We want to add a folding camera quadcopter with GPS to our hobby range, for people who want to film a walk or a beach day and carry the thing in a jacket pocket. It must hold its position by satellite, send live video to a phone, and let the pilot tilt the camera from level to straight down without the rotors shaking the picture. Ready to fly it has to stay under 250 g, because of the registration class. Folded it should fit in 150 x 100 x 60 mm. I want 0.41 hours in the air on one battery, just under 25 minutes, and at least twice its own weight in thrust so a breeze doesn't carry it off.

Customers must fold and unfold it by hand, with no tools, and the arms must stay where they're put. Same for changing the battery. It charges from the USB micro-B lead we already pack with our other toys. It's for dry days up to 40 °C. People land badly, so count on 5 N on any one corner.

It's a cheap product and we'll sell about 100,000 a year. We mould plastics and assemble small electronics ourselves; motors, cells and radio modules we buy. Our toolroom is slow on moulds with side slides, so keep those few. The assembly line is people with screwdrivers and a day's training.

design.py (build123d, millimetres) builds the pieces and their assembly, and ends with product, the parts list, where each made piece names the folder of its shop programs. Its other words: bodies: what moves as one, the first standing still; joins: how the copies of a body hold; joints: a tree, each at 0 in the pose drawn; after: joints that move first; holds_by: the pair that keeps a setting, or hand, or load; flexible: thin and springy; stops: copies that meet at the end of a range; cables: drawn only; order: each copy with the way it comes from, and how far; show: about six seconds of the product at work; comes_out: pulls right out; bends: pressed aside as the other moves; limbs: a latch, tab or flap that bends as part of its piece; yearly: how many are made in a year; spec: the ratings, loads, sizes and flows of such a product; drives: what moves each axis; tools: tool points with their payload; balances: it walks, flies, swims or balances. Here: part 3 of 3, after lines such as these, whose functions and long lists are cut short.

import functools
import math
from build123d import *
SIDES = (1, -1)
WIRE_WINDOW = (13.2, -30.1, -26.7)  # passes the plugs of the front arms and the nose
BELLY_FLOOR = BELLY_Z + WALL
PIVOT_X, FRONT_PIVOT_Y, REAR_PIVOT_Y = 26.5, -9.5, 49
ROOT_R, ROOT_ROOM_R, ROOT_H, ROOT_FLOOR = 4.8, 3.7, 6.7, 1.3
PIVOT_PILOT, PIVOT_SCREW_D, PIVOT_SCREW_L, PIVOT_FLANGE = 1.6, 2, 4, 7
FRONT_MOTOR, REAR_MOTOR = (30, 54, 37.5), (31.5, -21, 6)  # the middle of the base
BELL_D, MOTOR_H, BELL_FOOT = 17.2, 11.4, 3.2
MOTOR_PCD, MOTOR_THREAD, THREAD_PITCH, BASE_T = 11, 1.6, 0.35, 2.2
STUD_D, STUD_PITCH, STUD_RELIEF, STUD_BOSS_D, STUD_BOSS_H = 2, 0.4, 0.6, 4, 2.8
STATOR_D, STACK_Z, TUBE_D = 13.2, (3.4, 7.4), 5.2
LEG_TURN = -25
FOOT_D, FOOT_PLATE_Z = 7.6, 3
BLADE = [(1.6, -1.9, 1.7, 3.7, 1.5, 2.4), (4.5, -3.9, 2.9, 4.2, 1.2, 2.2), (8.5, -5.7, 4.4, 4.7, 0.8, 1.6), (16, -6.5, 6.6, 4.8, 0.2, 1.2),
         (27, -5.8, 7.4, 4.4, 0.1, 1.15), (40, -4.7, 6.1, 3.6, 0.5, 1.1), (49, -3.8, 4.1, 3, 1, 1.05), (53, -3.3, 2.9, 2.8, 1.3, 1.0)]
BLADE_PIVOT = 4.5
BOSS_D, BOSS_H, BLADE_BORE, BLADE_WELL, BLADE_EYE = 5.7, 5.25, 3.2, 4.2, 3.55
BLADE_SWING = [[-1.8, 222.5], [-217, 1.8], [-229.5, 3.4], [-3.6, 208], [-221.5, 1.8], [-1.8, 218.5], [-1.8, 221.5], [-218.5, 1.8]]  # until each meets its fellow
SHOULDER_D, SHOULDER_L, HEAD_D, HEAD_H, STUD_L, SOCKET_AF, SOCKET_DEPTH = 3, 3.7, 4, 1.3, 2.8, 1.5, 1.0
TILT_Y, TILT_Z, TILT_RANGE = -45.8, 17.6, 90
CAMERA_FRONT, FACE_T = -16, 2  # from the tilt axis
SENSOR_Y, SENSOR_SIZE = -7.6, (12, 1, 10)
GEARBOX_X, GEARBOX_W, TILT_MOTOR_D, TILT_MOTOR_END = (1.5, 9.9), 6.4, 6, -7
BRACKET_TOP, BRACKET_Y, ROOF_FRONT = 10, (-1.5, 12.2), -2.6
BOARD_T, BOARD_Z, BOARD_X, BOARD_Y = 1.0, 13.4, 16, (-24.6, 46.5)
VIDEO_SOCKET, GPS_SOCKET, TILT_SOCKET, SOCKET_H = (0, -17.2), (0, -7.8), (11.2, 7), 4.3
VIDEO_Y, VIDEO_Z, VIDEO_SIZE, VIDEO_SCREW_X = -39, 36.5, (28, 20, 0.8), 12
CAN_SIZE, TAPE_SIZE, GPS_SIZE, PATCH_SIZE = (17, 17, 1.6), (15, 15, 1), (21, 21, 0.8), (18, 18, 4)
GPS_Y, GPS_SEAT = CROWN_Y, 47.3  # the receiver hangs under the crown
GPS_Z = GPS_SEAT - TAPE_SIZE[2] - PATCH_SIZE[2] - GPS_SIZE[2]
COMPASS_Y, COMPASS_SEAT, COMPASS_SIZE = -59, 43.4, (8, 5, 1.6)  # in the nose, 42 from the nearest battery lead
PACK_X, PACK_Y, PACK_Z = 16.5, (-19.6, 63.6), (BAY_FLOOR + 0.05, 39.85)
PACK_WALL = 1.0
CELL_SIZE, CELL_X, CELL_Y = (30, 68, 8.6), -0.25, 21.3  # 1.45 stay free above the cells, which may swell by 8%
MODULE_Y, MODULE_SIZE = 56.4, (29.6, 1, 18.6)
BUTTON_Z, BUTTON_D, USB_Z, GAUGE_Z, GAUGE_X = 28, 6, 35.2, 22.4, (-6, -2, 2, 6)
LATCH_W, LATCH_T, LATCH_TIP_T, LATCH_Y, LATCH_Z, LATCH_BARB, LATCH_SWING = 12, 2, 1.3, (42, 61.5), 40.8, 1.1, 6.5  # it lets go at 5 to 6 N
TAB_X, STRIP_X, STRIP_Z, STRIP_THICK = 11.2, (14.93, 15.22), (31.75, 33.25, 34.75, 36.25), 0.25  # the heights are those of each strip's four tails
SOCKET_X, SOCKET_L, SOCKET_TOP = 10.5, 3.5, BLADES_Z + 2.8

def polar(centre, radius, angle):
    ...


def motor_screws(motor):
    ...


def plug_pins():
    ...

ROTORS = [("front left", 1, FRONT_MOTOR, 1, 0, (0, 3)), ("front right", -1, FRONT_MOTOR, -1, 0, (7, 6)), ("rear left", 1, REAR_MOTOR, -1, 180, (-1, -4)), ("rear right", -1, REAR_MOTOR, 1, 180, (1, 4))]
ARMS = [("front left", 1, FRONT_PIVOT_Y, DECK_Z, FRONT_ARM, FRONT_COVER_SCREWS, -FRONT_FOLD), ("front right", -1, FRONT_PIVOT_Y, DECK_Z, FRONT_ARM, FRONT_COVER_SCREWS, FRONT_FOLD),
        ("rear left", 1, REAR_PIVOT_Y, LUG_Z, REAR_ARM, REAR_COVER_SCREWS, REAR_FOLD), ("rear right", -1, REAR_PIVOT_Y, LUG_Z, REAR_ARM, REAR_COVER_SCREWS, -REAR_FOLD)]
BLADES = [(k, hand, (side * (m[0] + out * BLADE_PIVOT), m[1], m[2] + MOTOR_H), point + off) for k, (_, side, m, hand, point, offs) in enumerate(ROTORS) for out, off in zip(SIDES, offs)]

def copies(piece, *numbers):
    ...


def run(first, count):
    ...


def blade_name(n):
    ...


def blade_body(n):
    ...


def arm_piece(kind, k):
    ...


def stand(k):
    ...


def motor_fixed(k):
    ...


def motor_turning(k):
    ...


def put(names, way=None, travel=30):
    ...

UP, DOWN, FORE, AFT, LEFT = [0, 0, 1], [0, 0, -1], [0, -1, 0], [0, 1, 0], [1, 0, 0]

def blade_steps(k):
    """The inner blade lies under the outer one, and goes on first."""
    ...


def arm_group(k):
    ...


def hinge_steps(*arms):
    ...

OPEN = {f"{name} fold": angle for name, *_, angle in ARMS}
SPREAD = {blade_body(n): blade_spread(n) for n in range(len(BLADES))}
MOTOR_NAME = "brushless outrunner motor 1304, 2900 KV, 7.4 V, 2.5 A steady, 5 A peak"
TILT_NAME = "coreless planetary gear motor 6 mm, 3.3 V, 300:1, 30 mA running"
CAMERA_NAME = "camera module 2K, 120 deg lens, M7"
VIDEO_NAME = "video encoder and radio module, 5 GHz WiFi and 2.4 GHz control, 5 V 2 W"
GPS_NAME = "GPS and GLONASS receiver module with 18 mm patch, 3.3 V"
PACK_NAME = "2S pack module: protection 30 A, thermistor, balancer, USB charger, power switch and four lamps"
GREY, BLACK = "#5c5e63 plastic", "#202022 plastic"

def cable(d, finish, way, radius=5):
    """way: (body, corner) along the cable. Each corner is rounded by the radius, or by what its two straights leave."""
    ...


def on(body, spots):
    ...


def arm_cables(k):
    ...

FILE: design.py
def body_cables():
    """The small leads are flat ribbons of several cores, each with its supply and return, and end in 1.0 mm keyed plugs that are not drawn."""
    middle = WIRE_WINDOW[2] - 1.5

    def to_socket(x, socket):
        low = BELLY_FLOOR + 0.35
        beside = [(x, socket[1] - 3.4, low)] if x else []
        return [(x, middle, 9.6), (x, -22.4, low), *beside, (socket[0], socket[1], low), (socket[0], socket[1], BOARD_Z - BOARD_T - SOCKET_H)]

    def through_trunnion(dy, x):
        return on("body", [(x, TILT_Y + dy, TILT_Z), (x, TILT_Y + 0.6, TILT_Z + BRACKET_TOP - 3), (x, TILT_Y + 0.6, 34.8)])

    tabs, socket_y, poles = CELL_Y + CELL_SIZE[1] / 2, PACK_Y[0] + 3.2, plug_pins()[::-1]
    gps_edge, gps_z, compass_z = GPS_Y - GPS_SIZE[1] / 2, GPS_Z + GPS_SIZE[2] / 2, COMPASS_SEAT - COMPASS_SIZE[2]
    return [
        cable(1.1, "black rubber", on("camera", [(-5.9, TILT_Y + SENSOR_Y + 1, TILT_Z), (-9.2, TILT_Y - 0.5, TILT_Z)]) + through_trunnion(-0.5, -16.2) + on("body", [(-9.5, -42.2, 34.9), (-3, VIDEO_Y - 1, 35.5)]), 4),
        cable(0.5, "red rubber", on("camera", [(TILT_MOTOR_END, TILT_Y + 0.5, TILT_Z), (-10, TILT_Y + 0.7, TILT_Z)]) + through_trunnion(0.7, -15)
              + on("body", [(-15.6, -33, 34.6), (-4.4, middle, 34), *to_socket(-4.4, TILT_SOCKET)]), 2),
        cable(0.5, "white rubber", on("body", [(0, VIDEO_Y + 10, 35), (0, -26.2, 35), (0, -26.2, 31), (0, middle, 27.6), *to_socket(0, VIDEO_SOCKET)]), 2.4),
        cable(0.5, "black rubber", on("body", [(4.4, gps_edge, gps_z), (4.4, middle, gps_z), *to_socket(4.4, GPS_SOCKET)]), 2),
        cable(0.5, "blue rubber", on("body", [(2, COMPASS_Y, compass_z), (3, COMPASS_Y + 1.2, compass_z - 1.8), (15, -56.4, 40.4), (15.4, -30, 40.4), (8, -16, 41), (8, gps_edge, gps_z)]), 2),
        # The cells' tabs; and two copper strips, 6 wide, that lie face to face in insulating tape beside the cells, so that their fields cancel.
        # Each is slit at its end into four tails, 1.5 wide, that are soldered to every other pole of the socket: plus to 1, 3, 5 and 7, minus to 2, 4, 6 and 8
        *(cable(0.3, "nickel", on("battery", [(side * TAB_X, y, PACK_Z[0] + PACK_WALL + (k + 0.5) * CELL_SIZE[2]) for y in (tabs, MODULE_Y)])) for side in SIDES for k in range(2)),
        *(cable(STRIP_THICK, "copper", on("battery", [(13.2, MODULE_Y - 0.3 - dy, z), (x, MODULE_Y - 0.3 - dy, z), (x, socket_y + dy, z), (pole, socket_y + dy, z), (pole, socket_y + dy, SOCKET_TOP)]), 1.5)
          for k, (x, dy) in enumerate(zip(STRIP_X, (0.15, -0.15))) for pole, z in zip(poles[k::2], STRIP_Z)),
    ]


def moulded(folder, finish, material="ABS"):
    return {"folder": folder, "material": material, "finish": finish}


def unit(name, material, finish, grams, **more):
    return {"bought": name, "material": material, "finish": finish, "grams": grams, **more}


def thread(male, d, pitch, start, end):
    return {"male": male, "d": d, "pitch": pitch, "from": list(start), "to": list(end)}


product = {
    "name": "Folding GPS camera quadcopter",
    "yearly": 100000,
    "pieces": {
        "Chassis": moulded("chassis", GREY),
        "Top shell": moulded("top_shell", GREY),
        "Nose strip": moulded("nose_strip", BLACK, "PC"),
        "Belly cover": moulded("belly_cover", GREY),
        **{f"{end} {kind} {hand}": moulded(f"{end}_{kind}_{hand}".lower(), BLACK) for end in ("Front", "Rear") for kind in ("arm", "cover") for hand in ("left", "right")},
        "Leg left": moulded("leg_left", BLACK),
        "Leg right": moulded("leg_right", BLACK),
        "Foot": moulded("foot", BLACK),
        "Lamp lens": moulded("lamp_lens", "clear", "PC"),
        "Blade CW": moulded("blade_cw", "#303032 plastic", "PA6-GF30"),
        "Blade CCW": moulded("blade_ccw", "#303032 plastic", "PA6-GF30"),
        "Blade screw": {"folder": "blade_screw", "material": "bolt steel 23MnB4", "finish": "blackened steel", "threads": [thread(True, STUD_D, STUD_PITCH, (0, 0, -STUD_PITCH), (0, 0, -STUD_L))]},
        "Detent leaf": {"folder": "detent_leaf", "material": "stainless spring steel 301", "finish": "stainless steel", "flexible": True},
        "Camera upper": moulded("camera_upper", BLACK),
        "Camera lower": moulded("camera_lower", BLACK),
        "Faceplate": moulded("faceplate", "#101012 plastic", "acrylic"),
        "Camera bracket": moulded("camera_bracket", BLACK),
        "Cheek cap": moulded("cheek_cap", BLACK),
        "Damper": moulded("damper", "black rubber", "silicone"),
        "Main board": {"folder": "main_board", "material": "FR4", "finish": "black plastic"},
        "Foam tape": {"folder": "foam_tape", "material": "foam", "finish": "black foam"},
        "Barometer foam": {"folder": "barometer_foam", "material": "foam", "finish": "black foam"},
        "Cell pad": {"folder": "cell_pad", "material": "foam", "finish": "black foam"},
        "Lid patch": {"folder": "lid_patch", "material": "PC", "finish": "black plastic"},
        "Battery case": moulded("battery_case", GREY, "ABS V0"),
        "Battery lid": moulded("battery_lid", GREY, "ABS V0"),
        "Power button": moulded("power_button", BLACK),
        "Motor base": unit(MOTOR_NAME, "aluminium", "aluminium", 0.5, threads=[thread(False, MOTOR_THREAD, THREAD_PITCH, (*s, 0), (*s, BASE_T)) for s in motor_screws((0, 0))]),
        "Motor stator": unit(MOTOR_NAME, "silicon steel", "blackened steel", 1.8),
        "Motor winding": unit(MOTOR_NAME, "copper", "copper", 1.8),
        "Motor bearing": unit(MOTOR_NAME, "bearing steel", "steel", 0.15),
        "Motor bell": unit(MOTOR_NAME, "aluminium and steel", "aluminium", 2.8, threads=[thread(False, STUD_D, STUD_PITCH, (s * BLADE_PIVOT, 0, MOTOR_H - STUD_RELIEF), (s * BLADE_PIVOT, 0, MOTOR_H - STUD_BOSS_H)) for s in SIDES]),
        "Motor magnets": unit(MOTOR_NAME, "neodymium", "nickel", 1.5),
        "Motor clip": {"bought": MOTOR_NAME, "material": "spring steel", "finish": "steel"},
        "Tilt motor": unit(TILT_NAME, "steel and acetal", "steel", 1.8),
        "Tilt shaft": unit(TILT_NAME, "stainless steel", "steel", 0.2),
        "Camera module": unit(CAMERA_NAME, "PC and FR4", "black plastic", 1.8),
        "Camera lens": unit(CAMERA_NAME, "glass", "#4a55a8 plastic", 0.1),
        "Flow camera": unit("optical flow camera module 720p, 3.3 V", "PC and FR4", "black plastic", 0.6),
        "Video module": unit(VIDEO_NAME, "FR4", "green plastic", 3.5),
        "Video shield": unit(VIDEO_NAME, "nickel silver", "nickel", 1.5),
        "Heat sink": unit("extruded heat sink 25 x 25 x 5 with thermal adhesive tape", "aluminium", "black paint", 3.6),
        "GPS module": unit(GPS_NAME, "FR4", "green plastic", 2),
        "GPS patch": unit(GPS_NAME, "ceramic", "#c9a27a plastic", 5.8),
        "Compass": unit("three-axis compass module 8 x 5, I2C, 3.3 V", "FR4", "green plastic", 0.15),
        "Arm socket": unit("low wire-to-board socket, keyed and locking, 5 poles at 1.7 pitch, 5 A a pole", "LCP and copper alloy", "white plastic", 0.12),
        "Arm plug": unit("low wire-to-board plug with crimp contacts, 5 poles at 1.7 pitch, 5 A a pole", "PA6 and copper alloy", "white plastic", 0.14),
        "Antenna": unit("printed strip antenna 2.4 / 5 GHz with coaxial lead", "FR4", "black plastic", 0.3),
        "Arm lamp": unit("LED module 3.5 x 3.5 with resistor, 5 V 20 mA", "FR4", "white plastic", 0.05),
        "Battery plug": unit("blade battery plug, 8 poles at 2.5 pitch, 7 A a pole", "PA6 and brass", "black plastic", 2.1),
        "Battery socket": unit("blade battery socket, 8 poles at 2.5 pitch, 7 A a pole", "PA6 and phosphor bronze", "black plastic", 1.3),
        "Cell": unit("lithium polymer pouch cell 863068, 3.7 V, 2200 mAh, 10 C", "lithium polymer", "aluminium", 35),
        "Pack module": unit(PACK_NAME, "FR4", "green plastic", 2.4),
        "Switch plunger": unit(PACK_NAME, "acetal", "black plastic", 0.02),
        "Hinge shim": unit("shim washer 5.2 x 7.5 x 0.3, acetal", "acetal (POM)", "white plastic", 0.02),
        "Wire sleeve": unit("heat-shrink sleeve with adhesive lining, shrunk to 2.4 x 3, 3 long", "polyolefin", "black rubber", 0.01),
        "Clutch sleeve": unit("silicone tube 1.9 x 4, 2.4 long", "silicone", "black rubber", 0.03),
        "Soft washer": unit("silicone washer 1.9 x 4 x 0.5", "silicone", "black rubber", 0.01),
        "Pivot screw": unit("flanged thread-forming screw 2 x 4, cross recess", "steel", "blackened steel", 0.27, threads=[thread(True, PIVOT_SCREW_D, -0.6, (0, 0, 0), (0, 0, -PIVOT_SCREW_L))]),
        "Small screw": {"bought": "TAPPING 1.4x4", "finish": "blackened steel"},
        "Body screw": {"bought": "TAPPING 1.7x5", "finish": "blackened steel"},
        "Motor screw": {"bought": "ISO7045 M1.6x5", "finish": "blackened steel"},
    },
    "bodies": {
        "body": ["Chassis-1"],
        **{f"{name} arm": [arm_piece("arm", k), arm_piece("cover", k), stand(k), f"Lamp lens-{k + 1}", f"Arm lamp-{k + 1}", f"Wire sleeve-{k + 1}", f"Pivot screw-{k + 1}", *motor_fixed(k), *copies("Motor screw", *run(3 * k + 1, 3)),
                           *copies("Small screw", *run(2 * k + 1, 2)), *([f"Antenna-{k + 1}"] if k < 2 else [])] for k, (name, *_) in enumerate(ARMS)},
        **{f"{name} rotor": motor_turning(k) + copies("Blade screw", *run(2 * k + 1, 2)) for k, (name, *_) in enumerate(ROTORS)},
        **{blade_body(n): [blade_name(n)] for n in range(len(BLADES))},
        "camera": ["Camera upper-1", "Camera lower-1", "Faceplate-1", "Camera module-1", "Camera lens-1", "Tilt motor-1", "Small screw-9", "Small screw-10"],
        "battery": ["Battery case-1", "Battery lid-1", "Cell-1", "Cell-2", "Cell pad-1", "Cell pad-2", "Lid patch-1", "Battery socket-1", "Pack module-1"],
        "button": ["Power button-1", "Switch plunger-1"],
    },

    "joins": [
        ["Nose strip-1", "Top shell-1", "glue"], ["Faceplate-1", "Camera upper-1", "glue"], ["Faceplate-1", "Camera lower-1", "glue"], ["Camera lens-1", "Camera module-1", "glue"],
        *([f"Lamp lens-{k + 1}", host, "glue"] for k, host in enumerate([*map(stand, range(4)), "Belly cover-1", "Belly cover-1"])),
        *([f"Arm lamp-{k}", f"Lamp lens-{k}", "glue"] for k in run(1, 4)),
        *([f"Antenna-{k + 1}", stand(k), "glue"] for k in range(2)),
        *([f"Wire sleeve-{k + 1}", host, "glue"] for k, host in enumerate([*(arm_piece("arm", k) for k in range(4)), "Chassis-1", "Chassis-1", "Belly cover-1", "Belly cover-1"])),
        ["Camera module-1", "Camera upper-1", "glue"], ["Tilt motor-1", "Camera upper-1", "glue"],  # a dab takes up the mouldings' play
        ["Clutch sleeve-1", "Tilt shaft-1", "press"], ["Clutch sleeve-1", "Camera bracket-1", "clamp"],
        *([f"Blade screw-{n + 1}", f"Motor bell-{n // 2 + 1}", "glue"] for n in range(8)), *([f"Motor screw-{n + 1}", f"Motor base-{n // 3 + 1}", "glue"] for n in range(12)),  # a locking patch on the thread
        *([f"Damper-{k}", host, "snap"] for k in run(1, 4) for host in ("Chassis-1", "Camera bracket-1")),
        ["Heat sink-1", "Video shield-1", "glue"], ["Foam tape-1", "Top shell-1", "glue"], ["Foam tape-1", "GPS patch-1", "glue"], ["Compass-1", "Top shell-1", "glue"], ["Barometer foam-1", "Belly cover-1", "glue"],
        ["Battery plug-1", "Main board-1", "solder"], ["Flow camera-1", "Main board-1", "solder"],
        *([f"Arm socket-{k}", "Main board-1", "solder"] for k in run(1, 4)), *([f"Arm plug-{k}", f"Arm socket-{k}", "snap"] for k in run(1, 4)),
        ["Battery lid-1", "Battery case-1", "weld"], ["Cell-1", "Battery case-1", "glue"], ["Cell-2", "Cell-1", "glue"], ["Cell pad-1", "Cell-1", "glue"], ["Cell pad-2", "Cell-1", "glue"],
        ["Lid patch-1", "Battery lid-1", "glue"], ["Battery socket-1", "Battery case-1", "glue"],
    ],
    "joints": [
        *({"name": f"{name} fold", "type": "hinge", "on": "body", "moves": f"{name} arm", "at": [side * PIVOT_X, y, floor + ROOT_H / 2], "axis": UP, "range": sorted((0, angle)),
           "holds_by": [f"Detent leaf-{k + 1}", arm_piece("arm", k)], **({"after": {f"{ARMS[k - 2][0]} fold": ARMS[k - 2][-1]}} if k > 1 else {})} for k, (name, side, y, floor, _, _, angle) in enumerate(ARMS)),
        *({"name": f"{name} rotor", "type": "hinge", "on": f"{name} arm", "moves": f"{name} rotor", "at": [side * m[0], m[1], m[2] + sum(STACK_Z) / 2], "axis": UP, "after": {**OPEN, **SPREAD}} for name, side, m, *_ in ROTORS),
        *({"name": blade_body(n), "type": "hinge", "on": f"{ROTORS[k][0]} rotor", "moves": blade_body(n), "at": [at[0], at[1], at[2] + BLADE_EYE / 2], "axis": UP, "range": BLADE_SWING[n], "after": OPEN, "holds_by": "load"} for n, (k, _, at, _) in enumerate(BLADES)),
        {"name": "camera tilt", "type": "hinge", "on": "body", "moves": "camera", "at": [0, TILT_Y, TILT_Z], "axis": [1, 0, 0], "range": [0, TILT_RANGE]},
        {"name": "battery", "type": "slide", "on": "body", "moves": "battery", "at": [0, CELL_Y, BUTTON_Z], "axis": AFT, "range": [0, 80], "comes_out": True, "after": {"battery latch": LATCH_SWING}, "holds_by": ["Battery lid-1", "Top shell-1"]},
        {"name": "power button", "type": "slide", "on": "battery", "moves": "button", "at": [0, PACK_Y[1], BUTTON_Z], "axis": FORE, "range": [0, 0.25]},
    ],
    "limbs": [{"name": "battery latch", "of": "Battery lid-1", "box": [[-LATCH_W / 2 - 0.2, LATCH_Y[0] + 0.3, LATCH_Z - 0.2], [LATCH_W / 2 + 0.2, LATCH_Y[1] + 1, LATCH_Z + LATCH_T + LATCH_BARB + 0.2]],
               "at": [0, LATCH_Y[0], LATCH_Z + LATCH_T / 2], "axis": [-1, 0, 0], "range": [0, LATCH_SWING]}],
    "bends": [[f"Detent leaf-{k + 1}", arm_piece("arm", k)] for k in range(4)],
    "stops": [{"joint": f"{name} fold", "at": at, "between": [arm_piece("arm", k), "Chassis-1" if k < 2 else "Belly cover-1"]} for k, (name, *_, angle) in enumerate(ARMS) for at in (0, angle)]
    + [{"joint": blade_body(n), "at": at, "between": [blade_name(n), blade_name(n ^ 1)]} for n, swing in enumerate(BLADE_SWING) for at in swing]
    + [{"joint": "camera tilt", "at": 0, "between": ["Camera upper-1", "Cheek cap-2"]}, {"joint": "camera tilt", "at": TILT_RANGE, "between": ["Camera upper-1", "Camera bracket-1"]},
       {"joint": "battery", "at": 0, "between": ["Battery case-1", "Chassis-1"]}],
    # Rotors: 3.3 mN m an ampere, 2.5 A steady and 5 A at most; at its rated torque the motor reaches 17,000 rpm on 7.4 V.
    # With these blades it hovers at 8,000 rpm and 2 A, and the controller, which reads a shunt, holds it to 5 A: 12,600 rpm and 1.4 N, 2.5 times the weight in all.
    # The tilt motor has no encoder: it is timed from the stop at 0, its gearing holds the camera, and it levels the camera before landing. The clutch sets its peak, and slips if the camera is pushed or meets the ground.
    "drives": [*({"joint": f"{name} rotor", "by": [f"Motor stator-{k + 1}", f"Motor bell-{k + 1}"], "rated": 0.008, "peak": 0.016, "speed": 102000} for k, (name, *_) in enumerate(ROTORS)),
               {"joint": "camera tilt", "by": ["Tilt motor-1", "Tilt shaft-1"], "rated": 0.012, "peak": 0.015, "speed": 60}],
    "tools": [{"on": "Faceplate-1", "at": [0, TILT_Y + CAMERA_FRONT - FACE_T, TILT_Z], "payload_kg": 0}],
    "balances": True,
    # Supply: two cells, 7.4 V, through the pack module (protection at 30 A, and the power button, which cuts everything) and the blade connector to the main board: 5 A mean, 20.6 A at most.
    # 7.4 V feeds the four speed controllers (gate driver, half bridges of 12 A transistors, shunt); three wires run from each controller's socket through the arm's hinge to its motor, which has no encoder or brake.
    # 5 V, 1 A from the main board's converter feeds the video and radio module (its lead also carries the control link), the lamps in arms and belly, and the H-bridge of the tilt motor.
    # 3.3 V, 0.5 A feeds processors, inertial sensor, barometer, flow camera, the GPS receiver, and the compass, whose lead goes on from the receiver.
    "cables": [*(c for k in range(4) for c in arm_cables(k)), *body_cables()],
    "order": [
        *map(arm_group, range(4)),
        {"group": "camera", "steps": [put("Camera upper-1"), put(["Camera module-1", "Camera lens-1"], DOWN), put(["Tilt motor-1", "Tilt shaft-1"], DOWN), put("Camera lower-1", DOWN),
                                      put(copies("Small screw", 9, 10), DOWN), put("Faceplate-1", FORE), put("Clutch sleeve-1", LEFT)]},
        {"group": "gimbal", "steps": [put("Camera bracket-1"), put("@camera", DOWN), put(copies("Cheek cap", 1, 2), DOWN), put(copies("Small screw", *run(11, 4)), UP),
                                      put(copies("Damper", 1, 2), FORE), put(copies("Damper", 3, 4), AFT)]},
        {"group": "shell", "steps": [put("Top shell-1"), put("Nose strip-1", FORE), put("Foam tape-1", DOWN), put(["GPS module-1", "GPS patch-1"], DOWN), put("Compass-1", DOWN)]},
        {"group": "board", "steps": [put("Main board-1"), put("Flow camera-1", DOWN), put(copies("Arm socket", *run(1, 4)), DOWN), put("Battery plug-1", UP), put(copies("Soft washer", *run(1, 4)), UP)]},
        {"group": "belly", "steps": [put("Belly cover-1"), put(copies("Lamp lens", 5, 6), UP), put("Barometer foam-1", UP), *hinge_steps(2, 3), put(copies("Wire sleeve", 7, 8), UP)]},
        {"group": "pack module", "steps": [put(["Pack module-1", "Switch plunger-1"])]},
        {"group": "cells", "steps": [put("Cell-1"), put("Cell-2", UP), put("Cell pad-1", FORE), put("Cell pad-2", AFT)]},
        {"group": "lid", "steps": [put("Battery lid-1"), put("Lid patch-1", DOWN)]},
        {"group": "battery", "steps": [put("Battery case-1"), {"put": ["Power button-1"], "path": [[0, -4, 0], [0, 0, 30]]}, put("@pack module", UP), put("Battery socket-1", UP), put("@cells", UP), put("@lid", UP)]},
        put("Chassis-1"),
        put("@gimbal", DOWN),
        *hinge_steps(0, 1), put(copies("Wire sleeve", 5, 6), UP),
        put(["Video module-1", "Video shield-1"], UP), put(copies("Small screw", 15, 16), UP), put("Heat sink-1", UP),
        put("@shell", UP), put(copies("Body screw", *run(1, 4)), DOWN, 45),
        put("@board", DOWN), put(copies("Body screw", *run(5, 4)), DOWN),
        put(copies("Arm plug", *run(1, 4)), DOWN), put("@belly", DOWN, 45), put(copies("Body screw", *run(9, 4)), DOWN),
        *blade_steps(0), *blade_steps(1),
        put("@battery", AFT, 85),
    ],
    "show": [
        {"move": {name: angle for name, angle in OPEN.items() if name.startswith("front")}, "seconds": 1.2},
        {"move": {name: angle for name, angle in OPEN.items() if name.startswith("rear")}, "seconds": 1.2},
        {"move": SPREAD, "seconds": 0.6},
        {"light": True, "seconds": 0.3},
        {"move": {**{f"{name} rotor": -hand * 1080 for name, _, _, hand, *_ in ROTORS}, "camera tilt": 50}, "seconds": 1.7, "steady": True},
        {"move": {**{f"{name} rotor": -hand * 2160 for name, _, _, hand, *_ in ROTORS}, "camera tilt": 0}, "seconds": 1.5, "steady": True},
    ],
    "spec": {"size": [83, 130, 57], "grams": 230, "volts": 7.4, "watts": 39, "run_hours": 0.41,
             # A blade's share of full thrust and its pull at full speed, and a hard landing on one leg or on one foot
             "loads": [{"on": blade_name(0), "newtons": 0.75, "way": UP, "at": [FRONT_MOTOR[0] + BLADE_PIVOT, FRONT_MOTOR[1] - BLADE[5][0], FRONT_MOTOR[2] + MOTOR_H + 2]},
                       {"on": blade_name(0), "newtons": 42, "way": FORE, "at": [FRONT_MOTOR[0] + BLADE_PIVOT, FRONT_MOTOR[1] - BLADE[3][0], FRONT_MOTOR[2] + MOTOR_H + 2.8]},
                       {"on": "Leg left-1", "newtons": 5, "way": UP, "at": [*polar(FRONT_MOTOR, 9.5, 90 + LEG_TURN), 0]},
                       {"on": "Foot-1", "newtons": 5, "way": UP, "at": [REAR_MOTOR[0] + FOOT_D / 2 - 1, REAR_MOTOR[1], 0]}]},
}
